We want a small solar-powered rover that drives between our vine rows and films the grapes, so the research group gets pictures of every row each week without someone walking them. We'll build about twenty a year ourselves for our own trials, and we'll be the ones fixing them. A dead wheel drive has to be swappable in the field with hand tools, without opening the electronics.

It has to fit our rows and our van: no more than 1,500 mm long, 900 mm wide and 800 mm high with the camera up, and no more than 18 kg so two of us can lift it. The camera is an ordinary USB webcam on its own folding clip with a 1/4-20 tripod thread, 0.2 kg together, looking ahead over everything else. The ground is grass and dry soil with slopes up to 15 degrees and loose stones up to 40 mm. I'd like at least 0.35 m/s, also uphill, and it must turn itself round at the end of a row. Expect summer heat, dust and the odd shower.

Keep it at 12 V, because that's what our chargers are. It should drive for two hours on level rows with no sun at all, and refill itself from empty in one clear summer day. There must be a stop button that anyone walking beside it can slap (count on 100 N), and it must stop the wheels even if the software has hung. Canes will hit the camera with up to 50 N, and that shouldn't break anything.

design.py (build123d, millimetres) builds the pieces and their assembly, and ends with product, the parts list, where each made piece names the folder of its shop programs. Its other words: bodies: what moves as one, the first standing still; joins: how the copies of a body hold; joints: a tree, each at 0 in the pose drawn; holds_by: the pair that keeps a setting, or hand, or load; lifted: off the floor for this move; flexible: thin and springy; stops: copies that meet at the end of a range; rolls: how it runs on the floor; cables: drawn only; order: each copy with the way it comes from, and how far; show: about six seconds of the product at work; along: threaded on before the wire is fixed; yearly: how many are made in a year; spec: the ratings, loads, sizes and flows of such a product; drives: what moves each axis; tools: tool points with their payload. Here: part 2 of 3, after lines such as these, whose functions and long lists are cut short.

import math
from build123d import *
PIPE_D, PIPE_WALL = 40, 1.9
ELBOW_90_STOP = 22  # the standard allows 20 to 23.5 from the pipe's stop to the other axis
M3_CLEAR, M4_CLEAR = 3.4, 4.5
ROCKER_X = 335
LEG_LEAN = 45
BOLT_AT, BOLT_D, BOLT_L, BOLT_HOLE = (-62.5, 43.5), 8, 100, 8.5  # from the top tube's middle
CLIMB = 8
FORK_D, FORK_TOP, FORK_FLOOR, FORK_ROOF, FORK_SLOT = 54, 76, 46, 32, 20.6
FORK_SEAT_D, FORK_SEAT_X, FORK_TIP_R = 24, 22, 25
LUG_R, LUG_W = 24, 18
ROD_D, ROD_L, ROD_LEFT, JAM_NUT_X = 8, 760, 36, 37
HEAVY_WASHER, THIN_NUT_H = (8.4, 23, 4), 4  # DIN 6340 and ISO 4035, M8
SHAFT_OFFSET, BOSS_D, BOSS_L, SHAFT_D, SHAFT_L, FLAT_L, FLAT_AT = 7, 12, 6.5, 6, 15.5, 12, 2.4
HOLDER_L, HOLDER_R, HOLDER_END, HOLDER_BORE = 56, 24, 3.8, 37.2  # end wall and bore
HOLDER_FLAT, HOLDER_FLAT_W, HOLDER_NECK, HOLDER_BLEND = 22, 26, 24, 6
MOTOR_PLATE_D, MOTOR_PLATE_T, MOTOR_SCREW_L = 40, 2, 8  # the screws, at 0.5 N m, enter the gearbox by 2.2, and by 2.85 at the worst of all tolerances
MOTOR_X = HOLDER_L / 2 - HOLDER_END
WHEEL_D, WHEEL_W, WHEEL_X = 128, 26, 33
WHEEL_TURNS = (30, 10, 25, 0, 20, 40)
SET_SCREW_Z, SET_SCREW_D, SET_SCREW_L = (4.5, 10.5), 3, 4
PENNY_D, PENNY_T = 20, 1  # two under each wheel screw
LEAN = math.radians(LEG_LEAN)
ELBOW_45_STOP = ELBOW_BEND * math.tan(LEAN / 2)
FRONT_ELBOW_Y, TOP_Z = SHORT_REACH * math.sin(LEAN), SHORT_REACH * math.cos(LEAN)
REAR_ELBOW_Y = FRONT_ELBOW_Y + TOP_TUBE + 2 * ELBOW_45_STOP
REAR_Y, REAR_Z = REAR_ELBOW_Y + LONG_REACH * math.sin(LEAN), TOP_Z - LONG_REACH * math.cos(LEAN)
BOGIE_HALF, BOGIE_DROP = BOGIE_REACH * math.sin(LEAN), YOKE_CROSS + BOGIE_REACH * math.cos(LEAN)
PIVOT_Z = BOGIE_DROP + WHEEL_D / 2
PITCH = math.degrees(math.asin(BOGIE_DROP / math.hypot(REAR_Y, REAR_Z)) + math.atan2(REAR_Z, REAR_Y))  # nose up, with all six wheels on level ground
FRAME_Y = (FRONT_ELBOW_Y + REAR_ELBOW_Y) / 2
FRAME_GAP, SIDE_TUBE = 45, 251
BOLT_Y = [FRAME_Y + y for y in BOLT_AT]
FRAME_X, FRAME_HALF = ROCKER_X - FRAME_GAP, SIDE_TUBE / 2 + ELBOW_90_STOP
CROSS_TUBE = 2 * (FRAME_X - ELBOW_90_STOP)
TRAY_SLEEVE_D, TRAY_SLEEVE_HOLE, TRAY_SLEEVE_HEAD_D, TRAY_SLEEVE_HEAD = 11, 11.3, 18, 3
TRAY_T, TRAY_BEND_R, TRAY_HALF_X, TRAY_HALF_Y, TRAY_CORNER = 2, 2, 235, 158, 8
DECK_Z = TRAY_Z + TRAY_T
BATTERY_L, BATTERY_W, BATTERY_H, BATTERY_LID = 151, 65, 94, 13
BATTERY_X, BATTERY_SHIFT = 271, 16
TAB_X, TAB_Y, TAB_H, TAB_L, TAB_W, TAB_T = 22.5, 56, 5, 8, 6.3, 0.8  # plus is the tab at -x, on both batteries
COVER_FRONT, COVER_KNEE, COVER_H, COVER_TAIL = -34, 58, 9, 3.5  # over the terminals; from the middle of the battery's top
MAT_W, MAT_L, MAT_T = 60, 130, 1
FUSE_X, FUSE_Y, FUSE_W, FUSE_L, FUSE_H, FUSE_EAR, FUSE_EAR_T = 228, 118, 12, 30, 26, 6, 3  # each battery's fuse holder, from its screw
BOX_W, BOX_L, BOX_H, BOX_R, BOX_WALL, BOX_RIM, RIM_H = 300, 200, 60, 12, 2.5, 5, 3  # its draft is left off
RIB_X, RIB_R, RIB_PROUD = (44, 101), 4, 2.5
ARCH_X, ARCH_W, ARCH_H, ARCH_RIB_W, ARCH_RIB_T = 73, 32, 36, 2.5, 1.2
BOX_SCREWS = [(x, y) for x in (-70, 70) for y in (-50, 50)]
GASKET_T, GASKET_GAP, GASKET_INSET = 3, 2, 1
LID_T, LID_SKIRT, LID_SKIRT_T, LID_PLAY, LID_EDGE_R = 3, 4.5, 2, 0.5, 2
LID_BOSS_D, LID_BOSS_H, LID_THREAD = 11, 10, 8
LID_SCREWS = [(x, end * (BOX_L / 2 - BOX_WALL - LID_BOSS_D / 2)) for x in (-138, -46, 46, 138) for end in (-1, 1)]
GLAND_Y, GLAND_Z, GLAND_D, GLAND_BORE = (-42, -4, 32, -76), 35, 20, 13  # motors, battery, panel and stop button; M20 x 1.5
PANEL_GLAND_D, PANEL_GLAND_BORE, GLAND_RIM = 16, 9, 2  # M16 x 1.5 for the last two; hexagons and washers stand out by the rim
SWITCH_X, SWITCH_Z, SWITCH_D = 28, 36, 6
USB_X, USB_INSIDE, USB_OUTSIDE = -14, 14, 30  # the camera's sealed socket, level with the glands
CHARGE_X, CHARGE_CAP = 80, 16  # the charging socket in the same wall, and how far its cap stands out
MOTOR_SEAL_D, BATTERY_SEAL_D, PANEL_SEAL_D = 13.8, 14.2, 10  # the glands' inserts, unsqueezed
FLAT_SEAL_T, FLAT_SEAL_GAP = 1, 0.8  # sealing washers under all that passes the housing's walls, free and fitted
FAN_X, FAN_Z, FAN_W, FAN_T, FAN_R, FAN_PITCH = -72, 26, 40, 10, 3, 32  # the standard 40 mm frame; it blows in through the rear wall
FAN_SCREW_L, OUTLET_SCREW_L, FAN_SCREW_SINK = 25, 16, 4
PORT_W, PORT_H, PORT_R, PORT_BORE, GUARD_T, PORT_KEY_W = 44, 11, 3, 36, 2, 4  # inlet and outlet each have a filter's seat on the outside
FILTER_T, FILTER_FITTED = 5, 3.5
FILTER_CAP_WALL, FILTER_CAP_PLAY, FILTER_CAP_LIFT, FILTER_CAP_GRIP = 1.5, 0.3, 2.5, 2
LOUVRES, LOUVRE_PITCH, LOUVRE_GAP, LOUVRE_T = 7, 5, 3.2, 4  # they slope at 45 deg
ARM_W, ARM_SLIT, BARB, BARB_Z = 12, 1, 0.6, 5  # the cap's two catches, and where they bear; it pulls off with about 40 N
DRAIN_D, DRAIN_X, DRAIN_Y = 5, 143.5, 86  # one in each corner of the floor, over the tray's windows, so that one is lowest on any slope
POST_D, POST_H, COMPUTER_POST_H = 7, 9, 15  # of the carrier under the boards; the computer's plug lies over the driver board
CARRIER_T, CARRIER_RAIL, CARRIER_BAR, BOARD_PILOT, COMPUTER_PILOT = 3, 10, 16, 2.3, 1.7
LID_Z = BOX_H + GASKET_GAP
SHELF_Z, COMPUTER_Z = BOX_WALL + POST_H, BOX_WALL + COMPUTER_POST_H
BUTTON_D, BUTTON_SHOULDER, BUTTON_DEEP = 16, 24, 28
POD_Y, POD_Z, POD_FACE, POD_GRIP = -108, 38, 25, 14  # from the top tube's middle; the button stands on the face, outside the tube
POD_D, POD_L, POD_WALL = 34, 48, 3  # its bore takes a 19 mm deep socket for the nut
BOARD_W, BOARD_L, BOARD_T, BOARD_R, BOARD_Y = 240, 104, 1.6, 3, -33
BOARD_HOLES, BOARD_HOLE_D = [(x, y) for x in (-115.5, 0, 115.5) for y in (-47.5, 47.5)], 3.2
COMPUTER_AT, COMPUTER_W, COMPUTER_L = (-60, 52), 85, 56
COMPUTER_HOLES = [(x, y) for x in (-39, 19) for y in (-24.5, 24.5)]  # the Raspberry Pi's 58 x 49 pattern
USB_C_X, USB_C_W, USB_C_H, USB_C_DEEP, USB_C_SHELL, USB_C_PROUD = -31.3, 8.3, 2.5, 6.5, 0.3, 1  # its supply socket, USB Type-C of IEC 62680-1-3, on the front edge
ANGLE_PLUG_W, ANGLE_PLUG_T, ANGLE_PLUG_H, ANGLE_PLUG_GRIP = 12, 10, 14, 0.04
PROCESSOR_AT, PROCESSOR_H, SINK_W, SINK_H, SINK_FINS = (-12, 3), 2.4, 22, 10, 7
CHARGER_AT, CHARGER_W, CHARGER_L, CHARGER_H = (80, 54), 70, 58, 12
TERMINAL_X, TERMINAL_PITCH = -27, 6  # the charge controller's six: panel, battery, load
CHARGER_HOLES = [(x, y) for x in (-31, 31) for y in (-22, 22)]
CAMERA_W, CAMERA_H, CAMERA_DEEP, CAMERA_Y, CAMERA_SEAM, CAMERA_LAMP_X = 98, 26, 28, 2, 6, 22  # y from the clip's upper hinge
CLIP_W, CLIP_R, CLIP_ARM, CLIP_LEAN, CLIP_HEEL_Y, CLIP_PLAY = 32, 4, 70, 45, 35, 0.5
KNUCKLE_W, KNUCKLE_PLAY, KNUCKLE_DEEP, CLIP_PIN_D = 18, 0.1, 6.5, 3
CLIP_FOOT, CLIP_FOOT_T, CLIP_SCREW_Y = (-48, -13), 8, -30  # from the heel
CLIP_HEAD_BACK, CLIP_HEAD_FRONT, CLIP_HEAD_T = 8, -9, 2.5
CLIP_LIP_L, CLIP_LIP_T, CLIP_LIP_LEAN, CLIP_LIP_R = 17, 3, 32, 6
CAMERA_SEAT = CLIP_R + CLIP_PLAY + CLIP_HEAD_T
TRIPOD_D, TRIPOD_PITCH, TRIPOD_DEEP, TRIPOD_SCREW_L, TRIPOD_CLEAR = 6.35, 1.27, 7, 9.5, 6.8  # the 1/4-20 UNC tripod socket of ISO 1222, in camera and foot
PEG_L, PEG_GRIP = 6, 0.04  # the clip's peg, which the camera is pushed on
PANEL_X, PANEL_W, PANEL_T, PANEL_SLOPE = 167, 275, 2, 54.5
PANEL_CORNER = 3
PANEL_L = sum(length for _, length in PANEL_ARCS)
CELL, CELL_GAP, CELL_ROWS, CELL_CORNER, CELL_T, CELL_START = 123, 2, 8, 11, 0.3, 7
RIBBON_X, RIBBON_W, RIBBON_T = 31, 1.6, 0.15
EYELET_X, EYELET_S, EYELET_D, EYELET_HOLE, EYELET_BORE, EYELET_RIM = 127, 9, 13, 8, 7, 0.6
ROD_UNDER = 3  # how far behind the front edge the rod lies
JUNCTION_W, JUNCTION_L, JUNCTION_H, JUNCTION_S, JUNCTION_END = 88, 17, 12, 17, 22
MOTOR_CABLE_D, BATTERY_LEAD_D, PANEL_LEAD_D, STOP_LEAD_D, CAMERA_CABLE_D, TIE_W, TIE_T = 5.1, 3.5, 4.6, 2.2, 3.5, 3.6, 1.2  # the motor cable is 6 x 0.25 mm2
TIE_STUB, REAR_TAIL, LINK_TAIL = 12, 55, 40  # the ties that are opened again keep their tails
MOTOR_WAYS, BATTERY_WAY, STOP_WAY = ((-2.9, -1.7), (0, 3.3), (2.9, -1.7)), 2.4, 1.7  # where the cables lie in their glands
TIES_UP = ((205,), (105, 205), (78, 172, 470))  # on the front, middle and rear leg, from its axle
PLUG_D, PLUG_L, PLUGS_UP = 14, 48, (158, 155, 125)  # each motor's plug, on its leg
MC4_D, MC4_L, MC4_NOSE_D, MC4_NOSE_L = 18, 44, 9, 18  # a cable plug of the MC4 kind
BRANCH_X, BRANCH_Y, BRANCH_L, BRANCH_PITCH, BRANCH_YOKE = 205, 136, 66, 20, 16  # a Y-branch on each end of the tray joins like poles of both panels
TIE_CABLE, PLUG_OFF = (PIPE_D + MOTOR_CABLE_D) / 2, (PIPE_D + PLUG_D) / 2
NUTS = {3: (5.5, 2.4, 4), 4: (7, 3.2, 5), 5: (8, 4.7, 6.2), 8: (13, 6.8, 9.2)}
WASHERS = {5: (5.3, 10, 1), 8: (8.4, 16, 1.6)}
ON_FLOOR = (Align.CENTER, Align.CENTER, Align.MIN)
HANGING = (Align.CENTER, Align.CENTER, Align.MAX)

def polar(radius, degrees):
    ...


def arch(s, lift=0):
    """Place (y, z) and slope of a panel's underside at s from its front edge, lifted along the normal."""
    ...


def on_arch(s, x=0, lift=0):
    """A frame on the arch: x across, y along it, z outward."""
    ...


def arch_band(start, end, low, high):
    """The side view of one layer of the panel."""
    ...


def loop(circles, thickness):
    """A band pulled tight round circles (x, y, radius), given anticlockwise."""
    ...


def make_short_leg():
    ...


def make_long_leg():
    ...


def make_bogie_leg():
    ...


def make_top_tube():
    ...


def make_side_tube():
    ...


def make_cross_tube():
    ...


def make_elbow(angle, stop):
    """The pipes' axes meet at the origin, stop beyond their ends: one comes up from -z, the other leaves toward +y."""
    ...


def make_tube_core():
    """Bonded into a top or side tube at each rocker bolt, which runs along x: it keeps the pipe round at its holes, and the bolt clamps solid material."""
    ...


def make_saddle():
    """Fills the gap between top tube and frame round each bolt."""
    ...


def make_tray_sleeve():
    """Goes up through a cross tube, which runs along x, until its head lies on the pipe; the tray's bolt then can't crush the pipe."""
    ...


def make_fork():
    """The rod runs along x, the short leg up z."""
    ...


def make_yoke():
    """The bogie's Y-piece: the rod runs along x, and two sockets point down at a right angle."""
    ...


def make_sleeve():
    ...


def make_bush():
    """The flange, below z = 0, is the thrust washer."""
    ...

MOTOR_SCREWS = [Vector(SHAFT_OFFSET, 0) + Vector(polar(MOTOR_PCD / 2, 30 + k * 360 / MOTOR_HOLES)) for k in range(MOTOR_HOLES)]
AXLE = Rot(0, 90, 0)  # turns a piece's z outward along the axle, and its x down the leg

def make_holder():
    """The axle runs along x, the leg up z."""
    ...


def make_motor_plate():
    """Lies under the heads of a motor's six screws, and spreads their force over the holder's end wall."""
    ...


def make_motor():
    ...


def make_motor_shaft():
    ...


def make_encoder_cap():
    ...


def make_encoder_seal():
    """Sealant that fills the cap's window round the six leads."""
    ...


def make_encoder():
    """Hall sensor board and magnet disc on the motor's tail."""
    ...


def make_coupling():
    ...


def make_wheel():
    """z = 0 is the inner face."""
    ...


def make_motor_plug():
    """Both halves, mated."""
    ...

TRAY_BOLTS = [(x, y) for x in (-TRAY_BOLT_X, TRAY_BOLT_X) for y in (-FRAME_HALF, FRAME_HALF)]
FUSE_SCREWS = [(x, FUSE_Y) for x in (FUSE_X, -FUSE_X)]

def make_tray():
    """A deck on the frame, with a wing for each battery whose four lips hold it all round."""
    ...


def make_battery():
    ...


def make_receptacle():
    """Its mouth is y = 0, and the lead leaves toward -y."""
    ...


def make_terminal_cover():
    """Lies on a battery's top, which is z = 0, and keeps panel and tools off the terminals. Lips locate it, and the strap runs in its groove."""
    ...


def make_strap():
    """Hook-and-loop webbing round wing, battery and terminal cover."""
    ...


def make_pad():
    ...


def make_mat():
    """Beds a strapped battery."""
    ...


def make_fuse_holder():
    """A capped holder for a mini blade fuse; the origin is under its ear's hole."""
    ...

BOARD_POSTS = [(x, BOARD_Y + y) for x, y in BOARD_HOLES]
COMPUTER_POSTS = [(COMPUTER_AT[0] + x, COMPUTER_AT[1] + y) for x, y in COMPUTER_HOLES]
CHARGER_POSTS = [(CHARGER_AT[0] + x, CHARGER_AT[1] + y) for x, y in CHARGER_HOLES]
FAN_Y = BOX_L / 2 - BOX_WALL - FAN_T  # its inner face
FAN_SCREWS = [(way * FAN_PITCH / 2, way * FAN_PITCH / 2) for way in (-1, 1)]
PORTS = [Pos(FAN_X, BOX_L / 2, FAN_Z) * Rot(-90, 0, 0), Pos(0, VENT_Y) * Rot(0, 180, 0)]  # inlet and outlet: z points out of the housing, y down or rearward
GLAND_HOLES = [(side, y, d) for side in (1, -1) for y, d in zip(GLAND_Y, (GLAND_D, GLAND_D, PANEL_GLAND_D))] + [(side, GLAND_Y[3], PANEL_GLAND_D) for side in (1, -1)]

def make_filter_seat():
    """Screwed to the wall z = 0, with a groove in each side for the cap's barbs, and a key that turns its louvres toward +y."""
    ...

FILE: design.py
def make_housing():
    """The box as it is moulded, then the holes that are cut in it."""
    with BuildPart() as part:
        with BuildSketch():
            RectangleRounded(BOX_W, BOX_L, BOX_R)
        extrude(amount=BOX_H)
        fillet(part.edges().group_by(Axis.Z)[0], 1)
        with BuildSketch(Plane.XY.offset(BOX_H)):  # rim for the gasket
            RectangleRounded(BOX_W + 2 * BOX_RIM, BOX_L + 2 * BOX_RIM, BOX_R + BOX_RIM)
        extrude(amount=-RIM_H)
        with BuildSketch(Plane.XZ.offset(BOX_L / 2)):  # arched ribs on the front wall
            with Locations((-ARCH_X, 0), (ARCH_X, 0)):
                SlotOverall(2 * ARCH_H, ARCH_W, rotation=90)
                SlotOverall(2 * (ARCH_H - ARCH_RIB_W), ARCH_W - 2 * ARCH_RIB_W, rotation=90, mode=Mode.SUBTRACT)
            with Locations((0, BOX_WALL)):
                Rectangle(BOX_W, 2 * BOX_H, align=(Align.CENTER, Align.MAX), mode=Mode.SUBTRACT)
        extrude(amount=ARCH_RIB_T)
        with Locations(*[(side * x, end * (BOX_L / 2 + RIB_PROUD - RIB_R), 0) for x in RIB_X for side in (-1, 1) for end in (-1, 1)]):  # upright ribs
            Cylinder(RIB_R, BOX_H - RIM_H, align=ON_FLOOR)
        with BuildSketch(Plane.XY.offset(BOX_WALL)):
            RectangleRounded(BOX_W - 2 * BOX_WALL, BOX_L - 2 * BOX_WALL, BOX_R - BOX_WALL)
        extrude(amount=BOX_H, mode=Mode.SUBTRACT)
        with BuildSketch(Plane.XY.offset(LID_Z - LID_BOSS_H)):  # the lid's bosses hang on the walls
            for x, y in LID_SCREWS:
                with Locations(Pos(x, y) * Rot(0, 0, math.copysign(90, y))):
                    Rectangle(LID_BOSS_D / 2 + 1, LID_BOSS_D, align=(Align.MIN, Align.CENTER))
        extrude(amount=LID_BOSS_H - GASKET_GAP)
        with Locations(*[(x, y, LID_Z) for x, y in LID_SCREWS]):  # they limit the squeeze on the gasket; their brass inserts are drawn as threads
            Cylinder(LID_BOSS_D / 2, LID_BOSS_H, align=HANGING)
            Hole(1.5, LID_THREAD)
        with BuildSketch(*[Plane(port) for port in PORTS]):  # air, and the screws of the filters' seats
            Circle(PORT_BORE / 2)
            with Locations(*FAN_SCREWS):
                Circle(M3_CLEAR / 2)
        extrude(amount=-BOX_WALL, mode=Mode.SUBTRACT)
        with BuildSketch():
            with GridLocations(2 * DRAIN_X, 2 * DRAIN_Y, 2, 2):
                Circle(DRAIN_D / 2)
            with Locations(*BOX_SCREWS):
                Circle(M4_CLEAR / 2)
        extrude(amount=BOX_WALL, mode=Mode.SUBTRACT)
        for side, y, d in GLAND_HOLES:
            with Locations((side * BOX_W / 2, y, GLAND_Z)):
                Cylinder(d / 2 + 0.2, 3 * BOX_WALL, rotation=(0, 90, 0), mode=Mode.SUBTRACT)
        with BuildSketch(Plane.XZ.offset(BOX_WALL - BOX_L / 2)):
            with Locations((SWITCH_X, SWITCH_Z)):
                Circle(SWITCH_D / 2 + 0.15)
            with Locations((USB_X, GLAND_Z), (CHARGE_X, GLAND_Z)):
                Circle(GLAND_D / 2 + 0.2)
        extrude(amount=-BOX_WALL, mode=Mode.SUBTRACT)
    return part.part


def make_carrier():
    """A ladder on the housing's floor, with a post under each hole of the three boards; the housing's screws pass through its two bars."""
    rails = (BOARD_POSTS[0::2], [*BOARD_POSTS[1::2], *COMPUTER_POSTS[0::2], *CHARGER_POSTS[0::2]], [*COMPUTER_POSTS[1::2], *CHARGER_POSTS[1::2]])
    with BuildPart() as part:
        with BuildSketch():
            for posts in rails:
                (x0, x1), (y0, y1) = [(min(places), max(places)) for places in zip(*posts)]
                with Locations(((x0 + x1) / 2, (y0 + y1) / 2)):
                    RectangleRounded(x1 - x0 + CARRIER_RAIL, y1 - y0 + CARRIER_RAIL, CARRIER_RAIL / 3)
            front, rear = BOARD_POSTS[0][1], COMPUTER_POSTS[1][1]
            with Locations(*[(x, front) for x, _ in BOX_SCREWS[0::2]]):
                Rectangle(CARRIER_BAR, rear - front, align=(Align.CENTER, Align.MIN))
            with Locations(*BOX_SCREWS):
                Circle(M4_CLEAR / 2, mode=Mode.SUBTRACT)
        extrude(amount=CARRIER_T)
        for posts, pilot, height in ((BOARD_POSTS + CHARGER_POSTS, BOARD_PILOT, POST_H), (COMPUTER_POSTS, COMPUTER_PILOT, COMPUTER_POST_H)):
            with Locations(*[(x, y, height) for x, y in posts]):
                Cylinder(POST_D / 2, height, align=HANGING)
                Hole(pilot / 2, height)
    return part.part


def make_gasket():
    with BuildPart() as part:
        with BuildSketch():
            RectangleRounded(BOX_W + 2 * BOX_RIM, BOX_L + 2 * BOX_RIM, BOX_R + BOX_RIM)
            RectangleRounded(BOX_W - 2 * GASKET_INSET, BOX_L - 2 * GASKET_INSET, BOX_R - GASKET_INSET, mode=Mode.SUBTRACT)
        extrude(amount=GASKET_T)
    return part.part


def make_lid():
    """z = 0 is the face that lies on the gasket."""
    room = BOX_RIM + LID_PLAY
    with BuildPart() as part:
        with BuildSketch(Plane.XY.offset(-LID_SKIRT)):
            RectangleRounded(BOX_W + 2 * (room + LID_SKIRT_T), BOX_L + 2 * (room + LID_SKIRT_T), BOX_R + room + LID_SKIRT_T)
        extrude(amount=LID_SKIRT + LID_T)
        fillet(part.edges().group_by(Axis.Z)[-1], LID_EDGE_R)
        with BuildSketch():
            RectangleRounded(BOX_W + 2 * room, BOX_L + 2 * room, BOX_R + room)
        extrude(amount=-LID_SKIRT, mode=Mode.SUBTRACT)
        chamfer(part.faces().sort_by(Axis.Z)[0].inner_wires()[0].edges(), 0.5)
        for places, d in ((LID_SCREWS, M3_CLEAR), ([(0, CLIP_HEEL_Y + CLIP_SCREW_Y)], TRIPOD_CLEAR)):
            with Locations(*places):
                Hole(d / 2)
    return part.part


def make_stop_pod():
    """Holds a stop button out past a top tube, which runs along y through the origin; the button faces +x. It prints unsupported on that face."""
    with BuildPart() as part:
        with BuildSketch(Plane.YZ.offset(POD_FACE)):
            with Locations((0, POD_Z)):
                Circle(POD_D / 2)
                Rectangle(POD_D, POD_Z - POD_GRIP, align=(Align.CENTER, Align.MAX))
        extrude(amount=-POD_L)
        chamfer(part.faces().sort_by(Axis.X)[-1].edges(), 1)
        Cylinder(PIPE_D / 2, 2 * PIPE_D, rotation=(90, 0, 0), mode=Mode.SUBTRACT)
        with Locations(Pos(POD_FACE - POD_L, 0, POD_Z) * Rot(0, -90, 0)):  # open toward the leads
            CounterBoreHole(BUTTON_D / 2 + 0.15, POD_D / 2 - POD_WALL, POD_L - POD_WALL, POD_L)
    return part.part


def make_clip_foot():
    """Lies on the lid, with a tripod socket underneath; the heel's hinge runs along x through the origin."""
    (front, back), floor = CLIP_FOOT, -CLIP_R - CLIP_PLAY
    with BuildPart() as part:
        with BuildSketch(Plane.XY.offset(floor)):
            with Locations((0, (front + back) / 2)):
                RectangleRounded(CLIP_W, back - front, CLIP_R)
        extrude(amount=CLIP_FOOT_T)
        fillet(part.edges().group_by(Axis.Z)[-1], 1.5)
        with BuildSketch(Plane.YZ):  # knuckle
            Circle(CLIP_R)
            Rectangle(-back, -floor, align=(Align.MAX, Align.MAX))
            Circle(CLIP_PIN_D / 2, mode=Mode.SUBTRACT)
        extrude(amount=KNUCKLE_W / 2, both=True)
        with Locations((0, CLIP_SCREW_Y, floor)):
            Cylinder(TRIPOD_D / 2, TRIPOD_DEEP, align=ON_FLOOR, mode=Mode.SUBTRACT)
    return part.part


def make_clip_arm():
    """Runs along -y from the heel's hinge, forked at both ends."""
    ends = (0, -CLIP_ARM)
    with BuildPart() as part:
        with BuildSketch(Plane.YZ):
            with Locations((-CLIP_ARM / 2, 0)):
                SlotCenterToCenter(CLIP_ARM, 2 * CLIP_R)
        extrude(amount=CLIP_W / 2, both=True)
        fillet([edge for face in part.faces().filter_by(Axis.X) for edge in face.edges()], 1)
        with Locations(*[(0, y, 0) for y in ends]):
            Box(KNUCKLE_W + KNUCKLE_PLAY, 2 * KNUCKLE_DEEP, 2 * KNUCKLE_DEEP, mode=Mode.SUBTRACT)
            Cylinder(CLIP_PIN_D / 2, CLIP_W, rotation=(0, 90, 0), mode=Mode.SUBTRACT)
    return part.part


def make_clip_head():
    """The plate under the camera, with its peg and the lip that hooks over a screen; its hinge runs along x through the origin."""
    with BuildPart() as part:
        with BuildSketch(Plane(Pos(0, CLIP_HEAD_FRONT, CAMERA_SEAT) * Rot(90 - CLIP_LIP_LEAN, 0, 0))) as lip:
            Rectangle(CLIP_W, CLIP_LIP_L, align=(Align.CENTER, Align.MAX))
            fillet(lip.vertices().group_by(Axis.Y)[0], CLIP_LIP_R)
        extrude(amount=-CLIP_LIP_T)
        with Locations((0, CLIP_HEAD_FRONT, CAMERA_SEAT)):
            Box(CLIP_W, CLIP_HEAD_BACK - CLIP_HEAD_FRONT, CLIP_HEAD_T, align=(Align.CENTER, Align.MIN, Align.MAX))
        with BuildSketch(Plane.YZ):  # knuckle
            Circle(CLIP_R)
            Rectangle(2 * CLIP_R, CAMERA_SEAT - 1, align=(Align.CENTER, Align.MIN))
            Circle(CLIP_PIN_D / 2, mode=Mode.SUBTRACT)
        extrude(amount=KNUCKLE_W / 2, both=True)
        with Locations((0, CAMERA_Y, CAMERA_SEAT)):
            Cylinder((TRIPOD_D + PEG_GRIP) / 2, PEG_L, align=ON_FLOOR)
        chamfer(part.edges().sort_by(Axis.Z)[-1], 0.5)
    return part.part


def make_clip_pin():
    """Along x. It is tight in the middle knuckle, which keeps the setting."""
    with BuildPart() as part:
        Cylinder(CLIP_PIN_D / 2, CLIP_W - 1, rotation=(0, 90, 0))
        chamfer(part.edges().filter_by(GeomType.CIRCLE), 0.3)
    return part.part


def make_board():
    with BuildPart() as part:
        with BuildSketch():
            RectangleRounded(BOARD_W, BOARD_L, BOARD_R)
            with Locations(*BOARD_HOLES):
                Circle(BOARD_HOLE_D / 2, mode=Mode.SUBTRACT)
        extrude(amount=BOARD_T)
    return part.part


USB_C = Pos(USB_C_X, -COMPUTER_L / 2 - USB_C_PROUD, BOARD_T + USB_C_H / 2 + USB_C_SHELL)  # the middle of the socket's mouth


def make_computer():
    with BuildPart() as part:
        with BuildSketch():
            RectangleRounded(COMPUTER_W, COMPUTER_L, 3)
            with Locations(*COMPUTER_HOLES):
                Circle(1.35, mode=Mode.SUBTRACT)
        extrude(amount=BOARD_T)
        with Locations((0, 0, BOARD_T)):
            with Locations((34, -19), (34, -1), (34, 18)):  # USB and network sockets
                Box(20, 15, 15, align=ON_FLOOR)
            with Locations((-10, 24.5)):  # pin header
                Box(50, 5, 8, align=ON_FLOOR)
            with Locations(PROCESSOR_AT):
                Box(15, 15, PROCESSOR_H, align=ON_FLOOR)
        for grow, mode in ((2 * USB_C_SHELL, Mode.ADD), (0, Mode.SUBTRACT)):  # supply socket
            with BuildSketch(Plane(USB_C * Plane.XZ.location)):
                SlotOverall(USB_C_W + grow, USB_C_H + grow)
            extrude(amount=-USB_C_DEEP - grow, mode=mode)
    return part.part


def make_computer_plug():
    """The socket's mouth is y = 0."""
    with BuildPart() as part:
        with BuildSketch(Plane.XZ):
            with Locations((0, -USB_C_H - USB_C_SHELL)):
                RectangleRounded(ANGLE_PLUG_W, ANGLE_PLUG_H + USB_C_H + USB_C_SHELL, 2, align=(Align.CENTER, Align.MIN))
        extrude(amount=ANGLE_PLUG_T)
        with BuildSketch(Plane.XZ):
            SlotOverall(USB_C_W + ANGLE_PLUG_GRIP, USB_C_H + ANGLE_PLUG_GRIP)
        extrude(amount=-USB_C_DEEP)
    return part.part


def make_heat_sink():
    """Its fins run along y, with the fan's air."""
    with BuildPart() as part:
        Box(SINK_W, SINK_W, 2, align=ON_FLOOR)
        with GridLocations((SINK_W - 1) / (SINK_FINS - 1), 0, SINK_FINS, 1):
            Box(1, SINK_W, SINK_H, align=ON_FLOOR)
    return part.part


def make_fan():
    """Frame, struts and hub; the blades are left off."""
    with BuildPart() as part:
        with BuildSketch():
            RectangleRounded(FAN_W, FAN_W, FAN_R)
            Circle(FAN_W / 2 - 1, mode=Mode.SUBTRACT)
            with GridLocations(FAN_PITCH, FAN_PITCH, 2, 2):
                Circle(M3_CLEAR / 2, mode=Mode.SUBTRACT)
        extrude(amount=FAN_T)
        Cylinder(10, FAN_T - 2, align=ON_FLOOR)
        with PolarLocations(0, 2, angular_range=180):
            Box(FAN_W - 1, 2, 1.5, align=ON_FLOOR)
    return part.part


def make_filter():
    with BuildPart() as part:
        with BuildSketch():
            RectangleRounded(PORT_W, PORT_W, PORT_R)
        extrude(amount=FILTER_T)
    return part.part


def make_filter_cap():
    """Snaps over a port, from whose wall z counts, and presses the filter on its seat. Its louvres shed rain toward +y."""
    room, floor = PORT_W + 2 * FILTER_CAP_PLAY, PORT_H + FILTER_FITTED
    outside, tip = room + 2 * FILTER_CAP_WALL, PORT_W / 2 - BARB
    with BuildPart() as part:
        with BuildSketch(Plane.XY.offset(floor)):  # the face stands out at both sides, for the fingers
            RectangleRounded(outside + 2 * FILTER_CAP_GRIP, outside, PORT_R + FILTER_CAP_PLAY + FILTER_CAP_WALL)
        extrude(amount=LOUVRE_T)
        chamfer(part.edges().group_by(Axis.Z)[-1], 1)
        with BuildSketch(Plane.YZ):
            with Locations((-LOUVRE_T / 2, floor)), GridLocations(LOUVRE_PITCH, 0, LOUVRES, 1):
                Polygon((-LOUVRE_GAP / 2, 0), (LOUVRE_GAP / 2, 0), (LOUVRE_T + LOUVRE_GAP / 2, LOUVRE_T), (LOUVRE_T - LOUVRE_GAP / 2, LOUVRE_T), align=None)
        extrude(amount=PORT_BORE / 2, both=True, mode=Mode.SUBTRACT)
        with BuildSketch(Plane.XY.offset(FILTER_CAP_LIFT)):  # the skirt, slit into an arm at each side
            RectangleRounded(outside, outside, PORT_R + FILTER_CAP_PLAY + FILTER_CAP_WALL)
            RectangleRounded(room, room, PORT_R + FILTER_CAP_PLAY, mode=Mode.SUBTRACT)
            with GridLocations(0, ARM_W + ARM_SLIT, 1, 2):
                Rectangle(2 * outside, ARM_SLIT, mode=Mode.SUBTRACT)
        extrude(amount=floor - FILTER_CAP_LIFT)
        with BuildSketch(Plane.XZ):  # barbs, with a lead-in of 30 deg and a back of 45
            Polygon((room / 2, FILTER_CAP_LIFT), (room / 2, BARB_Z + FILTER_CAP_PLAY), (tip, BARB_Z - BARB), (tip, BARB_Z - BARB - 0.3), align=None)
            mirror(about=Plane.YZ)
        extrude(amount=ARM_W / 2, both=True)
        with Locations((0, room / 2, 0)):  # the key's notch, which also drains the cap
            Box(PORT_KEY_W + 2 * FILTER_CAP_PLAY, 3 * FILTER_CAP_WALL, floor, align=ON_FLOOR, mode=Mode.SUBTRACT)
    return part.part


def make_charger():
    with BuildPart() as part:
        with BuildSketch():
            RectangleRounded(CHARGER_W, CHARGER_L, 3)
            with Locations(*CHARGER_HOLES):
                Circle(1.6, mode=Mode.SUBTRACT)
        extrude(amount=BOARD_T)
        with Locations((4, 0, 0)):
            Box(CHARGER_W - 26, CHARGER_L - 6, CHARGER_H, align=ON_FLOOR)
        with Locations((TERMINAL_X, 0, 0)):  # spring terminals
            Box(10, 6 * TERMINAL_PITCH, CHARGER_H, align=ON_FLOOR)
    return part.part


def make_camera():
    """Looks along -y and stands on z = 0, with a tripod socket underneath."""
    with BuildPart() as part:
        with BuildSketch(Plane.XZ):
            with Locations((0, CAMERA_H / 2)):
                SlotOverall(CAMERA_W, CAMERA_H)
        extrude(amount=CAMERA_DEEP / 2, both=True)
        fillet([edge for face in part.faces().filter_by(Axis.Y) for edge in face.edges()], 2)
        with BuildSketch(Plane.XZ.offset(CAMERA_DEEP / 2 - CAMERA_SEAM)):  # seam between bezel and shell
            with Locations((0, CAMERA_H / 2)):
                SlotOverall(CAMERA_W + 1, CAMERA_H + 1)
                SlotOverall(CAMERA_W - 1, CAMERA_H - 1, mode=Mode.SUBTRACT)
        extrude(amount=0.3, both=True, mode=Mode.SUBTRACT)
        with BuildSketch(Plane.XZ.offset(CAMERA_DEEP / 2)):  # the front glass lies in a bezel
            with Locations((0, CAMERA_H / 2)):
                SlotOverall(CAMERA_W - 6, CAMERA_H - 6)
        extrude(amount=-0.8, mode=Mode.SUBTRACT)
        with Locations(Pos(0, 0.8 - CAMERA_DEEP / 2, CAMERA_H / 2) * Rot(90, 0, 0)):  # lens, microphones and lamp
            CounterSinkHole(3, 7, 4, 120)
            with Locations((-38, 0), (38, 0)):
                Hole(0.8, 2)
            with Locations((CAMERA_LAMP_X, 0)):
                Hole(1.5, 0.5)
        Cylinder(TRIPOD_D / 2, TRIPOD_DEEP, align=ON_FLOOR, mode=Mode.SUBTRACT)
    return part.part

def make_gland(d, bore):
    """Its shoulder is z = 0."""
    r = d / 2 + GLAND_RIM
    with BuildPart() as part:
        with BuildSketch():
            RegularPolygon(r, 6, major_radius=False)
        extrude(amount=4)
        with Locations((0, 0, -9)):
            Cylinder(d / 2, 16, align=ON_FLOOR)
        with BuildSketch(Plane.XY.offset(7)):
            RegularPolygon(r, 6, major_radius=False)
        extrude(amount=11)
        with Locations((0, 0, 18)):
            Cone(r - 0.5, r - 3.5, 6, align=ON_FLOOR)
        Hole(bore / 2)
    return part.part


def make_gland_seal(outside, ways, d):
    """The rubber insert under a gland's cap, with a hole for each cable."""
    with BuildPart() as part:
        with BuildSketch(Plane.XY.offset(12)):
            Circle(outside / 2)
            with Locations(*ways):
                Circle(d / 2, mode=Mode.SUBTRACT)
        extrude(amount=10)
    return part.part


def make_panel_nut(d, across, height):
    with BuildPart() as part:
        with BuildSketch():
            RegularPolygon(across / 2, 6, major_radius=False)
            Circle(d / 2, mode=Mode.SUBTRACT)
        extrude(amount=height)
    return part.part


def make_usb_socket():
    """With the camera's plug screwed in. Its shoulder is z = 0."""
    with BuildPart() as part:
        Cylinder(GLAND_D / 2, USB_INSIDE, align=HANGING)
        with BuildSketch():
            RegularPolygon(12, 6, major_radius=False)
        extrude(amount=3)
        Cylinder(11, USB_OUTSIDE - 10, align=ON_FLOOR)
        chamfer(part.edges().sort_by(Axis.Z)[-1], 1)
        with Locations((0, 0, USB_OUTSIDE)):
            Cone(8, 4, 10, align=HANGING)
    return part.part


def make_charge_socket():
    """With its cap screwed on. Its shoulder is z = 0."""
    with BuildPart() as part:
        Cylinder(GLAND_D / 2, USB_INSIDE, align=HANGING)
        with BuildSketch():
            RegularPolygon(12, 6, major_radius=False)
        extrude(amount=3)
        Cylinder(11, CHARGE_CAP, align=ON_FLOOR)
        chamfer(part.edges().sort_by(Axis.Z)[-1], 1)
    return part.part


def make_toggle():
    """The wall's outside is z = 0."""
    with BuildPart() as part:
        with Locations((0, 0, -BOX_WALL)):
            Box(13, 8, 10, align=HANGING)
            Box(10, 0.8, 15, align=HANGING)
            Cylinder(SWITCH_D / 2, 9, align=ON_FLOOR)
        Cone(1.2, 1.65, 14, align=ON_FLOOR)
    return part.part


def make_stop_button():
    """Its shoulder is z = 0."""
    with BuildPart() as part:
        Cylinder(BUTTON_SHOULDER / 2, 9, align=ON_FLOOR)
        with Locations((0, 0, 9)):
            Cylinder(14, 9, align=ON_FLOOR)
        fillet(part.edges().sort_by(Axis.Z)[-1], 4)
        Cylinder(BUTTON_D / 2, 11, align=HANGING)
        Cylinder(7, BUTTON_DEEP, align=HANGING)  # the contacts, potted with their leads
    return part.part


# ---------------------------------------------------------------- solar panel: one bought laminate, drawn by its layers
CELL_PITCH = CELL + CELL_GAP
CELL_END = CELL_START + CELL_ROWS * CELL_PITCH - CELL_GAP
EYELETS = [(x, s) for s in (EYELET_S, PANEL_L - EYELET_S) for x in (-EYELET_X, EYELET_X)]


def make_laminate():
    with BuildPart() as part:
        with BuildSketch(Plane.YZ):
            add(arch_band(0, PANEL_L, 0, PANEL_T))
        extrude(amount=PANEL_W / 2, both=True)
        fillet(part.edges().sort_by(SortBy.LENGTH)[:4], PANEL_CORNER)
        with Locations(*[on_arch(s, x) for x, s in EYELETS]):
            Cylinder(EYELET_HOLE / 2, 10, mode=Mode.SUBTRACT)
    return part.part


def make_cell_string():
    """One column of half-cut 125 mm cells, linked under their two ribbons."""
    rows = [CELL_START - CELL_GAP / 2 + k * CELL_PITCH for k in range(CELL_ROWS + 1)]
    with BuildPart() as part:
        with BuildSketch(Plane.YZ):
            add(arch_band(CELL_START, CELL_END, PANEL_T, PANEL_T + CELL_T))
        extrude(amount=CELL / 2, both=True)
        with BuildSketch(*[Plane(on_arch(rows[0] + k * CELL_PITCH / 2, 0, PANEL_T)) for k in range(1, 2 * CELL_ROWS)]):
            Rectangle(2 * CELL, CELL_GAP)
            with Locations((-RIBBON_X, 0), (RIBBON_X, 0)):
                Rectangle(RIBBON_W, CELL_GAP, mode=Mode.SUBTRACT)
        extrude(amount=2, both=True, mode=Mode.SUBTRACT)
        with BuildSketch(*[Plane(on_arch(s, 0, PANEL_T)) for s in rows]):
            with Locations((-CELL / 2, 0), (CELL / 2, 0)):
                RegularPolygon(CELL_CORNER, 4)
        extrude(amount=2, both=True, mode=Mode.SUBTRACT)
    return part.part


def make_ribbon():
    with BuildPart() as part:
        with BuildSketch(Plane.YZ):
            add(arch_band(CELL_START, CELL_END, PANEL_T + CELL_T, PANEL_T + CELL_T + RIBBON_T))
        extrude(amount=RIBBON_W / 2, both=True)
    return part.part


def make_eyelet():
    bore, hole, rim = EYELET_BORE / 2, EYELET_HOLE / 2, EYELET_D / 2
    with BuildPart() as part:
        with BuildSketch(Plane.XZ):
            Polygon((bore, -EYELET_RIM), (rim, -EYELET_RIM), (rim, 0), (hole, 0), (hole, PANEL_T), (rim, PANEL_T), (rim - 0.5, PANEL_T + EYELET_RIM), (bore, PANEL_T + EYELET_RIM), align=None)
        revolve(axis=Axis.Z)
    return part.part


def make_junction_box():
    with BuildPart() as part:
        Box(JUNCTION_W, JUNCTION_L, JUNCTION_H, align=ON_FLOOR)
        fillet(part.edges().group_by(Axis.Z)[-1], 3)
        with BuildSketch(Plane.YZ):  # a gland for one lead at each end
            with Locations((0, JUNCTION_H / 2)):
                Circle(4)
        extrude(amount=JUNCTION_W / 2 + JUNCTION_END, both=True)
        with BuildSketch(*[Plane.YZ.offset(side * (JUNCTION_W + JUNCTION_END) / 2) for side in (-1, 1)]):
            with Locations((0, JUNCTION_H / 2)):
                RegularPolygon(5.5, 6, major_radius=False)
        extrude(amount=JUNCTION_END / 2 - 4, both=True)
    return part.part


BRANCH_MOUTHS = [Pos(x, end * BRANCH_L / 2) * Rot(-90 * end, 0, 0) for x, end in ((BRANCH_PITCH / 2, 1), (-BRANCH_PITCH / 2, 1), (0, -1))]  # two toward the panels, one toward the housing


def make_panel_branch():
    """An MC4 Y-branch along y."""
    with BuildPart() as part:
        with BuildSketch(Plane.XZ):
            SlotCenterToCenter(BRANCH_PITCH, MC4_D)
        extrude(amount=BRANCH_YOKE / 2, both=True)
        with Locations(*BRANCH_MOUTHS):
            Cylinder(MC4_D / 2 - 1, BRANCH_L / 2, align=HANGING)
            Hole(MC4_NOSE_D / 2, MC4_NOSE_L)
    return part.part


def make_panel_plug():
    """Along z from the branch's mouth, with a cap nut on its lead. Plug and socket are drawn alike and without their latches."""
    with BuildPart() as part:
        Cylinder(MC4_D / 2, MC4_L / 3, align=ON_FLOOR)
        Cylinder(MC4_D / 2 - 2, MC4_L, align=ON_FLOOR)
        with BuildSketch(Plane.XY.offset(MC4_L - 18)):
            RegularPolygon(MC4_D / 2, 6)
        extrude(amount=14)
        chamfer(part.edges().group_by(Axis.Z)[-1], 2)
        Cylinder(MC4_NOSE_D / 2, MC4_NOSE_L, align=HANGING)
    return part.part


# ---------------------------------------------------------------- cable ties
def tie(circles, head, tail=TIE_STUB):
    """A tie round the circles; its head sits on the first, toward the angle head, with what is left of the tail."""
    x, y, r = circles[0]
    with BuildPart() as part:
        with BuildSketch():
            add(loop(circles, TIE_T))
        extrude(amount=TIE_W / 2, both=True)
        with Locations(Pos(x, y) * Rot(0, 0, head) * Pos(r + TIE_T / 2, 0)):
            Box(4.5, 5, TIE_W + 2, align=(Align.MIN, Align.CENTER, Align.CENTER))
            Box(tail, TIE_T, TIE_W - 0.4, align=(Align.MIN, Align.CENTER, Align.CENTER))
    return part.part


RIM_R = PANEL_T / 2 + EYELET_RIM  # a tie wraps the panel's rim between eyelet and edge
TIE_IN = EYELET_BORE / 2 - 0.6 + RIM_R
REAR_EYELET = Vector(PANEL_X + EYELET_X, *arch(PANEL_L - EYELET_S, PANEL_T / 2)[:2])
REAR_TIE_UP = (REAR_Y - REAR_EYELET.Y) * math.sin(LEAN) + (REAR_EYELET.Z - REAR_Z) * math.cos(LEAN)
REAR_TIE_OFF = (REAR_EYELET.Y - REAR_Y) * math.cos(LEAN) + (REAR_EYELET.Z - REAR_Z) * math.sin(LEAN)


def make_leg_tie():
    return tie([(0, 0, PIPE_D / 2), (-TIE_CABLE, 0, MOTOR_CABLE_D / 2)], 120)


def make_rod_tie():
    """x runs up the panel from its front edge, y outward."""
    return tie([(ROD_UNDER, -EYELET_RIM - ROD_D / 2, ROD_D / 2), (EYELET_S - TIE_IN, PANEL_T / 2, RIM_R), (1, PANEL_T / 2, RIM_R)], -90)


def make_rear_tie():
    """Round a long leg and its cable, and through the panel's corner: x outward."""
    return tie([(0, 0, PIPE_D / 2), (PANEL_X + PANEL_W / 2 - ROCKER_X - 1, REAR_TIE_OFF, RIM_R), (REAR_EYELET.X + TIE_IN - ROCKER_X, REAR_TIE_OFF, RIM_R), (-TIE_CABLE, 0, MOTOR_CABLE_D / 2)], -10, REAR_TAIL)


def make_plug_tie():
    """Round a Y-branch and through the tray, whose top is y = 0."""
    r, x = MC4_D / 2, BRANCH_PITCH / 2
    return tie([(x, r, r), (-x, r, r), (0.5 - x - r, 0.5 - TRAY_T, 0.5), (x + r - 0.5, 0.5 - TRAY_T, 0.5)], 60)


def make_link_tie():
    """Between the inner rear corners of both panels."""
    reach = PANEL_X - EYELET_X - TIE_IN
    return tie([(0, -2, 3), (reach, PANEL_T / 2, RIM_R), (-reach, PANEL_T / 2, RIM_R)], -90, LINK_TAIL)


# ---------------------------------------------------------------- fasteners
def make_screw(d, length, head_d, head_h, drive):
    """A button or pan head screw with its recess."""
    with BuildPart() as part:
        Cylinder(head_d / 2, head_h, align=ON_FLOOR)
        fillet(part.edges().sort_by(Axis.Z)[-1], 0.7 * head_h)
        Cylinder(d / 2, length, align=HANGING)
        with BuildSketch(Plane.XY.offset(head_h)):
            if drive == "cross":
                Rectangle(d, d / 4)
                Rectangle(d / 4, d)
            else:
                RegularPolygon(drive / 2, 6, major_radius=False)
        extrude(amount=-0.6 * head_h, mode=Mode.SUBTRACT)
    return part.part


def make_thumb_screw():
    with BuildPart() as part:
        Cylinder(8, 5, align=ON_FLOOR)
        chamfer(part.edges().filter_by(GeomType.CIRCLE), 0.5)
        Cylinder(TRIPOD_D / 2, TRIPOD_SCREW_L, align=HANGING)
    return part.part


def make_set_screw():
    with BuildPart() as part:
        Cylinder(SET_SCREW_D / 2, SET_SCREW_L, align=HANGING)
        chamfer(part.edges().sort_by(Axis.Z)[0], 0.36)
        with BuildSketch():
            RegularPolygon(0.75, 6, major_radius=False)
        extrude(amount=-1.2, mode=Mode.SUBTRACT)
    return part.part


def make_cup_bolt():
    with BuildPart() as part:
        with BuildSketch(Plane.XZ):
            with BuildLine():
                Polyline((0, 4.8), (0, -BOLT_L), (BOLT_D / 2 - 0.6, -BOLT_L), (BOLT_D / 2, 0.6 - BOLT_L), (BOLT_D / 2, 0), (10.3, 0), (10.3, 0.8))
                TangentArc((0, 4.8), (10.3, 0.8), tangent=(1, 0))
            make_face()
        revolve(axis=Axis.Z)
        Box(BOLT_D + 0.05, BOLT_D + 0.05, 5, align=HANGING)
    return part.part


def make_nut(d, locking=True, height=None):
    across, usual, overall = NUTS[d]
    height = height or usual
    with BuildPart() as part:
        Cylinder(across * 0.58, height, align=ON_FLOOR)
        chamfer(part.edges().filter_by(GeomType.CIRCLE), across * 0.08)
        with BuildSketch():
            RegularPolygon(across / 2, 6, major_radius=False)
        extrude(amount=height, mode=Mode.INTERSECT)
        if locking:
            with Locations((0, 0, height)):
                Cone(across * 0.47, across * 0.4, overall - height, align=ON_FLOOR)
        Hole(d / 2)
    return part.part


def make_washer(bore, outside, thickness):
    with BuildPart() as part:
        Cylinder(outside / 2, thickness, align=ON_FLOOR)
        Hole(bore / 2)
    return part.part


def make_rod():
    with BuildPart() as part:
        Cylinder(ROD_D / 2, ROD_L, align=HANGING)
        chamfer(part.edges().filter_by(GeomType.CIRCLE), 0.6)
    return part.part


# ---------------------------------------------------------------- where things stand
SIDES = (1, -1)  # left, right
FLIP = Rot(180, 0, 0)
RIGHT_EDGE, LEFT_EDGE = ROCKER_X + WHEEL_X + WHEEL_W - 1, ROCKER_X + WHEEL_X + 1
MIDDLE_SINK = BOGIE_HALF * math.sin(math.radians(CLIMB)) - BOGIE_DROP * (1 - math.cos(math.radians(CLIMB)))
HEEL = math.degrees(math.atan2(MIDDLE_SINK, RIGHT_EDGE + LEFT_EDGE))
LEVEL = Pos(-RIGHT_EDGE, 0, 0) * Rot(0, -HEEL, 0) * Pos(RIGHT_EDGE, 0, PIVOT_Z)
BODY = LEVEL * Rot(-PITCH, 0, 0)
BOGIES = (LEVEL * Rot(-CLIMB, 0, 0), LEVEL)
DECK = BODY * Pos(0, FRAME_Y, DECK_Z)
LID = DECK * Pos(0, 0, LID_Z)
LID_TOP = LID * Pos(0, 0, LID_T)


def on_side(base, side, y=0, z=0, lean=0):
    """A frame in one rocker's plane: x outward, z up a leg that leans by so much."""
    return base * Pos(side * ROCKER_X, y, z) * Rot(lean, 0, 0) * Rot(0, 0, 90 - 90 * side)


STATIONS = [place for side, bogie in zip(SIDES, BOGIES) for place in (on_side(bogie, side, -BOGIE_HALF, -BOGIE_DROP, -LEG_LEAN), on_side(bogie, side, BOGIE_HALF, -BOGIE_DROP, LEG_LEAN), on_side(BODY, side, REAR_Y, REAR_Z, LEG_LEAN))]
MOTORS = [place * AXLE * Pos(0, 0, MOTOR_X) for place in STATIONS]
HUBS = [place * AXLE * Rot(0, 0, turn) * Pos(0, 0, WHEEL_X) for place, turn in zip(STATIONS, WHEEL_TURNS)]
FORKS = [on_side(BODY, side, lean=-LEG_LEAN) for side in SIDES]
PIVOT_SEATS = [fork * Rot(0, 90 * way, 0) * Pos(0, 0, FORK_SEAT_X) for fork in FORKS for way in (1, -1)]  # outer, inner
BOLTS = [on_side(BODY, side, y, TOP_Z) * AXLE for side in SIDES for y in BOLT_Y]
BATTERIES = [DECK * Pos(side * BATTERY_X, BATTERY_SHIFT, MAT_T) for side in SIDES]
GLANDS, PANEL_GLANDS = [[DECK * Pos(side * BOX_W / 2, y, GLAND_Z) * Rot(0, 90 * side, 0) * Rot(0, 0, 90 * side) for side, y, d in GLAND_HOLES if d == size] for size in (GLAND_D, PANEL_GLAND_D)]
PANELS = [BODY * Pos(side * PANEL_X, 0) for side in SIDES]
JUNCTIONS = [panel * on_arch(PANEL_L - JUNCTION_S, 0, PANEL_T) for panel in PANELS]
CLIP_HEEL = LID_TOP * Pos(0, CLIP_HEEL_Y, CLIP_R + CLIP_PLAY)
CLIP_HEAD = CLIP_HEEL * Pos(0, *polar(CLIP_ARM, 180 - CLIP_LEAN))
CAMERA = CLIP_HEAD * Pos(0, CAMERA_Y, CAMERA_SEAT)
MOTOR_PLUGS = [leg * Pos(-PLUG_OFF, 0, up) for leg, up in zip(STATIONS, 2 * PLUGS_UP)]
RECEPTACLES = {pole: [place * Pos(-pole * TAB_X, TAB_Y - 1, BATTERY_H + TAB_H - TAB_T / 2) for place in BATTERIES] for pole in (1, -1)}  # plus, minus
BRANCHES = {side: DECK * Pos(side * BRANCH_X, BRANCH_Y, MC4_D / 2) for side in SIDES}  # plus on the left, minus on the right
PANEL_PLUGS = {side: [branch * mouth for mouth in BRANCH_MOUTHS] for side, branch in BRANCHES.items()}  # the left panel's, the right one's, the charge controller's
PODS = [on_side(BODY, side, FRAME_Y + POD_Y, TOP_Z) for side in SIDES]
BUTTONS = [pod * Pos(POD_FACE, 0, POD_Z) * AXLE for pod in PODS]
COMPUTER = DECK * Pos(*COMPUTER_AT, COMPUTER_Z)
FAN = DECK * Pos(FAN_X, FAN_Y, FAN_Z) * Rot(-90, 0, 0)
LEG_TIES = [leg * Pos(0, 0, up) for leg, ups in zip(STATIONS, 2 * TIES_UP) for up in ups]


def on_rear_wall(x, z):
    return DECK * Pos(x, BOX_L / 2, z) * Rot(-90, 0, 0)


if __name__ == "__main__":
    short_leg, top_tube, long_leg, bogie_leg, side_tube, cross_tube = make_short_leg(), make_top_tube(), make_long_leg(), make_bogie_leg(), make_side_tube(), make_cross_tube()
    elbow_45, elbow_90, saddle, fork, yoke, sleeve, bush = make_elbow(LEG_LEAN, ELBOW_45_STOP), make_elbow(90, ELBOW_90_STOP), make_saddle(), make_fork(), make_yoke(), make_sleeve(), make_bush()
    holder, motor, shaft, cap, encoder, coupling, wheel = make_holder(), make_motor(), make_motor_shaft(), make_encoder_cap(), make_encoder(), make_coupling(), make_wheel()
    battery, strap, pad, gland, panel_gland = make_battery(), make_strap(), make_pad(), make_gland(GLAND_D, GLAND_BORE), make_gland(PANEL_GLAND_D, PANEL_GLAND_BORE)
    (gland_washer, gland_nut), (panel_gland_washer, panel_gland_nut) = [(make_washer(d, d + 2 * GLAND_RIM, FLAT_SEAL_T), make_panel_nut(d, d + 2 * GLAND_RIM, 5)) for d in (GLAND_D, PANEL_GLAND_D)]
    motor_seal, panel_seal = make_gland_seal(MOTOR_SEAL_D, MOTOR_WAYS, MOTOR_CABLE_D), make_gland_seal(PANEL_SEAL_D, [(0, 0)], PANEL_LEAD_D)
    battery_seal, stop_seal = [make_gland_seal(outside, [(-x, 0), (x, 0)], d) for outside, x, d in ((BATTERY_SEAL_D, BATTERY_WAY, BATTERY_LEAD_D), (PANEL_SEAL_D, STOP_WAY, STOP_LEAD_D))]
    laminate, cells, ribbon, eyelet, junction = make_laminate(), make_cell_string(), make_ribbon(), make_eyelet(), make_junction_box()
    tray_sleeve, motor_plug, encoder_seal, panel_plug, air_filter = make_tray_sleeve(), make_motor_plug(), make_encoder_seal(), make_panel_plug(), make_filter()
    tube_core, motor_plate, panel_branch, filter_seat, filter_cap, clip_pin = make_tube_core(), make_motor_plate(), make_panel_branch(), make_filter_seat(), make_filter_cap(), make_clip_pin()
    fan_screw, outlet_screw = [make_screw(3, length, 5.7, 1.65, 2) for length in (FAN_SCREW_L, OUTLET_SCREW_L)]
    mat, fuse_holder, receptacle, terminal_cover = make_mat(), make_fuse_holder(), make_receptacle(), make_terminal_cover()
    leg_tie, rod_tie, rear_tie, plug_tie = make_leg_tie(), make_rod_tie(), make_rear_tie(), make_plug_tie()
    cup_bolt, set_screw, penny, heavy_washer = make_cup_bolt(), make_set_screw(), make_washer(4.3, PENNY_D, PENNY_T), make_washer(*HEAVY_WASHER)
    motor_screw, wheel_screw, tray_bolt = make_screw(3, MOTOR_SCREW_L, 5.7, 1.65, 2), make_screw(4, 12, 8, 3.1, "cross"), make_screw(5, 55, 9.5, 2.75, 3)
    fuse_screw, box_screw, lid_screw = make_screw(4, 12, 7.6, 2.2, 2.5), make_screw(4, 16, 7.6, 2.2, 2.5), make_screw(3, 10, 5.7, 1.65, 2)
    board_screw, computer_screw = make_screw(2.9, 9.5, 5.5, 2.4, "cross"), make_screw(2.2, 6.5, 4.2, 1.8, "cross")
    thin_nut, nut, washer = make_nut(8, locking=False, height=THIN_NUT_H), {d: make_nut(d) for d in NUTS}, {d: make_washer(*WASHERS[d]) for d in WASHERS}
    behind_frame = Pos(0, 0, -FRAME_GAP - PIPE_D / 2) * FLIP
    under_tube = Pos(0, 0, -TRAY_T - PIPE_D - TRAY_SLEEVE_HEAD) * FLIP
    rod_end, usb, charge = FORKS[1] * AXLE, on_rear_wall(USB_X, GLAND_Z), on_rear_wall(CHARGE_X, GLAND_Z)
    stop_pod, stop_button, button_washer, button_nut = make_stop_pod(), make_stop_button(), make_washer(BUTTON_D, BUTTON_SHOULDER, FLAT_SEAL_T), make_panel_nut(BUTTON_D, 19, 3)
    sealed, screw_seal, under_clip = Pos(0, 0, FLAT_SEAL_GAP), make_washer(3, 6, FLAT_SEAL_T), LID * Pos(0, CLIP_HEEL_Y + CLIP_SCREW_Y) * FLIP

    assembly = Compound(children=[
        *[BODY * Pos(-CROSS_TUBE / 2, FRAME_Y + y, TOP_Z) * AXLE * cross_tube for y in (-FRAME_HALF, FRAME_HALF)],  # Cross tube
        *[on_side(BODY, side, FRAME_Y - SIDE_TUBE / 2, TOP_Z, -90) * Pos(-FRAME_GAP, 0) * side_tube for side in SIDES],  # Side tube
        *[BODY * Pos(side * FRAME_X, FRAME_Y + end * FRAME_HALF, TOP_Z) * Rot(0, 90 * side, 0) * Rot(0, 0, 90 + 90 * end) * elbow_90 for side in SIDES for end in (-1, 1)],  # Frame elbow
        *[on_side(BODY, side, FRONT_ELBOW_Y + ELBOW_45_STOP, TOP_Z, -90) * top_tube for side in SIDES],  # Top tube
        *[BODY * Pos(side * ROCKER_X, y, TOP_Z) * Rot(lean, 0, 0) * elbow_45 for side in SIDES for y, lean in ((FRONT_ELBOW_Y, -LEG_LEAN), (REAR_ELBOW_Y, -90))],  # Rocker elbow
        *[place * Pos(0, 0, FORK_FLOOR) * short_leg for place in FORKS],  # Short leg
        *[place * Pos(0, 0, HOLDER_NECK) * long_leg for place in STATIONS[2::3]],  # Long leg
        *[place * fork for place in FORKS],  # Fork
        *[BODY * Pos(side * (ROCKER_X - FRAME_GAP / 2), y, TOP_Z) * Rot(90, 0, 0) * saddle for side in SIDES for y in BOLT_Y],  # Saddle
        *[on_side(BODY, side, y, TOP_Z, -90) * Pos(x, 0) * tube_core for x in (0, -FRAME_GAP) for side in SIDES for y in BOLT_Y],  # Tube core
        *[BODY * Pos(x, FRAME_Y + y, TOP_Z) * tray_sleeve for x, y in TRAY_BOLTS],  # Tray sleeve
        *[place * Pos(0, 0, PIPE_D / 2) * cup_bolt for place in BOLTS],  # Frame bolt
        *[place * behind_frame * washer[8] for place in BOLTS],  # Frame washer
        *[place * behind_frame * Pos(0, 0, WASHERS[8][2]) * nut[8] for place in BOLTS],  # Frame nut
        *[bogie * Pos(side * ROCKER_X, 0) * yoke for side, bogie in zip(SIDES, BOGIES)],  # Yoke
        *[STATIONS[k] * Pos(0, 0, HOLDER_NECK) * bogie_leg for k in (0, 1, 3, 4)],  # Bogie leg
        *[on_side(LEVEL, side) * Rot(0, 90 * way, 0) * Pos(0, 0, -LUG_W / 2) * bush for side in SIDES for way in (-1, 1)],  # Bush
        *[place * AXLE * Pos(0, 0, -FORK_SEAT_X) * sleeve for place in FORKS],  # Sleeve
        BODY * AXLE * Pos(0, 0, ROCKER_X + ROD_LEFT) * make_rod(),  # Pivot rod-1
        *[place * heavy_washer for place in PIVOT_SEATS],  # Pivot washer
        *[place * Pos(0, 0, HEAVY_WASHER[2]) * nut[8] for place in PIVOT_SEATS[0::2]],  # Pivot nut
        *[place * Pos(0, 0, HEAVY_WASHER[2]) * thin_nut for place in PIVOT_SEATS[1::2]],  # Inner nut
        rod_end * Pos(0, 0, JAM_NUT_X) * make_nut(8, locking=False),  # Jam nut-1
        rod_end * Pos(0, 0, JAM_NUT_X + NUTS[8][1]) * nut[8],  # End nut-1
        *[place * holder for place in STATIONS],  # Motor holder
        *[place * motor for place in MOTORS],  # Gearmotor
        *[place * encoder for place in MOTORS],  # Encoder
        *[place * cap for place in MOTORS],  # Encoder cap
        *[place * encoder_seal for place in MOTORS],  # Encoder seal
        *[place * Pos(0, 0, MOTOR_X - WHEEL_X) * shaft for place in HUBS],  # Motor shaft
        *[place * Pos(0, 0, HOLDER_END) * motor_plate for place in MOTORS],  # Motor plate
        *[place * Pos(at.X, at.Y, HOLDER_END + MOTOR_PLATE_T) * motor_screw for place in MOTORS for at in MOTOR_SCREWS],  # Motor screw
        *[place * coupling for place in HUBS],  # Coupling
        *[place * Pos(0, FLAT_AT + SET_SCREW_L, z) * Rot(-90, 0, 0) * set_screw for place in HUBS for z in SET_SCREW_Z],  # Set screw
        *[place * wheel for place in HUBS],  # Wheel
        *[place * Pos(0, 0, WHEEL_W + k * PENNY_T) * penny for place in HUBS for k in (0, 1)],  # Wheel washer
        *[place * Pos(0, 0, WHEEL_W + 2 * PENNY_T) * wheel_screw for place in HUBS],  # Wheel screw
        *[place * motor_plug for place in MOTOR_PLUGS],  # Motor plug
        DECK * Pos(0, 0, -TRAY_T) * make_tray(),  # Tray-1
        *[DECK * Pos(at) * tray_bolt for at in TRAY_BOLTS],  # Tray bolt
        *[DECK * Pos(at) * under_tube * washer[5] for at in TRAY_BOLTS],  # Tray washer
        *[DECK * Pos(at) * under_tube * Pos(0, 0, WASHERS[5][2]) * nut[5] for at in TRAY_BOLTS],  # Tray nut
        *[DECK * Pos(at) * fuse_holder for at in FUSE_SCREWS],  # Fuse holder
        *[DECK * Pos(x, y, FUSE_EAR_T) * fuse_screw for x, y in FUSE_SCREWS],  # Fuse screw
        *[DECK * Pos(x, y, -TRAY_T) * FLIP * nut[4] for x, y in FUSE_SCREWS],  # Fuse nut
        *[place * Pos(0, 0, -MAT_T) * mat for place in BATTERIES],  # Battery mat
        *[place * battery for place in BATTERIES],  # Battery
        *[place * receptacle for place in RECEPTACLES[1]],  # Plus receptacle
        *[place * receptacle for place in RECEPTACLES[-1]],  # Minus receptacle
        *[place * Pos(0, 0, BATTERY_H) * terminal_cover for place in BATTERIES],  # Terminal cover
        *[place * Pos(0, 0, -MAT_T - TRAY_T) * strap for place in BATTERIES],  # Battery strap
        *[place * Pos(0, 0, BATTERY_H + COVER_H) * pad for place in BATTERIES],  # Crown pad
        DECK * make_housing(),  # Housing-1
        DECK * Pos(0, 0, BOX_WALL) * make_carrier(),  # Board carrier-1
        *[DECK * Pos(x, y, BOX_WALL + CARRIER_T) * box_screw for x, y in BOX_SCREWS],  # Housing screw
        *[DECK * Pos(x, y, -TRAY_T) * FLIP * nut[4] for x, y in BOX_SCREWS],  # Housing nut
        *[place * gland_washer for place in (*GLANDS, usb, charge)],  # Gland washer
        *[place * sealed * gland for place in GLANDS],  # Gland
        *[place * sealed * motor_seal for place in GLANDS[0::2]],  # Motor gland seal
        *[place * sealed * battery_seal for place in GLANDS[1::2]],  # Battery gland seal
        *[place * Pos(0, 0, -BOX_WALL) * FLIP * gland_nut for place in (*GLANDS, usb, charge)],  # Gland nut
        *[place * panel_gland_washer for place in PANEL_GLANDS],  # Panel gland washer
        *[place * sealed * panel_gland for place in PANEL_GLANDS],  # Panel gland
        *[place * sealed * panel_seal for place in PANEL_GLANDS[:2]],  # Panel gland seal
        *[place * sealed * stop_seal for place in PANEL_GLANDS[2:]],  # Stop gland seal
        *[place * Pos(0, 0, -BOX_WALL) * FLIP * panel_gland_nut for place in PANEL_GLANDS],  # Panel gland nut
        usb * sealed * make_usb_socket(),  # Camera socket-1
        charge * sealed * make_charge_socket(),  # Charge socket-1
        on_rear_wall(SWITCH_X, SWITCH_Z) * make_toggle(),  # Main switch-1
        on_rear_wall(SWITCH_X, SWITCH_Z) * make_washer(SWITCH_D, 9, FLAT_SEAL_T),  # Switch washer-1
        on_rear_wall(SWITCH_X, SWITCH_Z) * sealed * make_panel_nut(SWITCH_D, 8, 2),  # Switch nut-1

        FAN * make_fan(),  # Fan-1
        *[DECK * PORTS[0] * Pos(x, y, PORT_H - FAN_SCREW_SINK) * fan_screw for x, y in FAN_SCREWS],  # Fan screw
        *[FAN * Pos(at) * FLIP * nut[3] for at in FAN_SCREWS],  # Fan nut
        *[DECK * PORTS[1] * Pos(x, y, PORT_H - FAN_SCREW_SINK) * outlet_screw for x, y in FAN_SCREWS],  # Outlet screw
        *[DECK * PORTS[1] * Pos(x, y, -BOX_WALL) * FLIP * nut[3] for x, y in FAN_SCREWS],  # Outlet nut
        *[DECK * port * filter_seat for port in PORTS],  # Filter seat
        *[DECK * port * Pos(0, 0, PORT_H) * air_filter for port in PORTS],  # Filter
        *[DECK * port * filter_cap for port in PORTS],  # Filter cap
        DECK * Pos(0, BOARD_Y, SHELF_Z) * make_board(),  # Driver board-1
        COMPUTER * make_computer(),  # Computer-1
        COMPUTER * Pos(*PROCESSOR_AT, BOARD_T + PROCESSOR_H) * make_heat_sink(),  # Heat sink-1
        COMPUTER * USB_C * make_computer_plug(),  # Computer plug-1
        DECK * Pos(*CHARGER_AT, SHELF_Z) * make_charger(),  # Charge controller-1
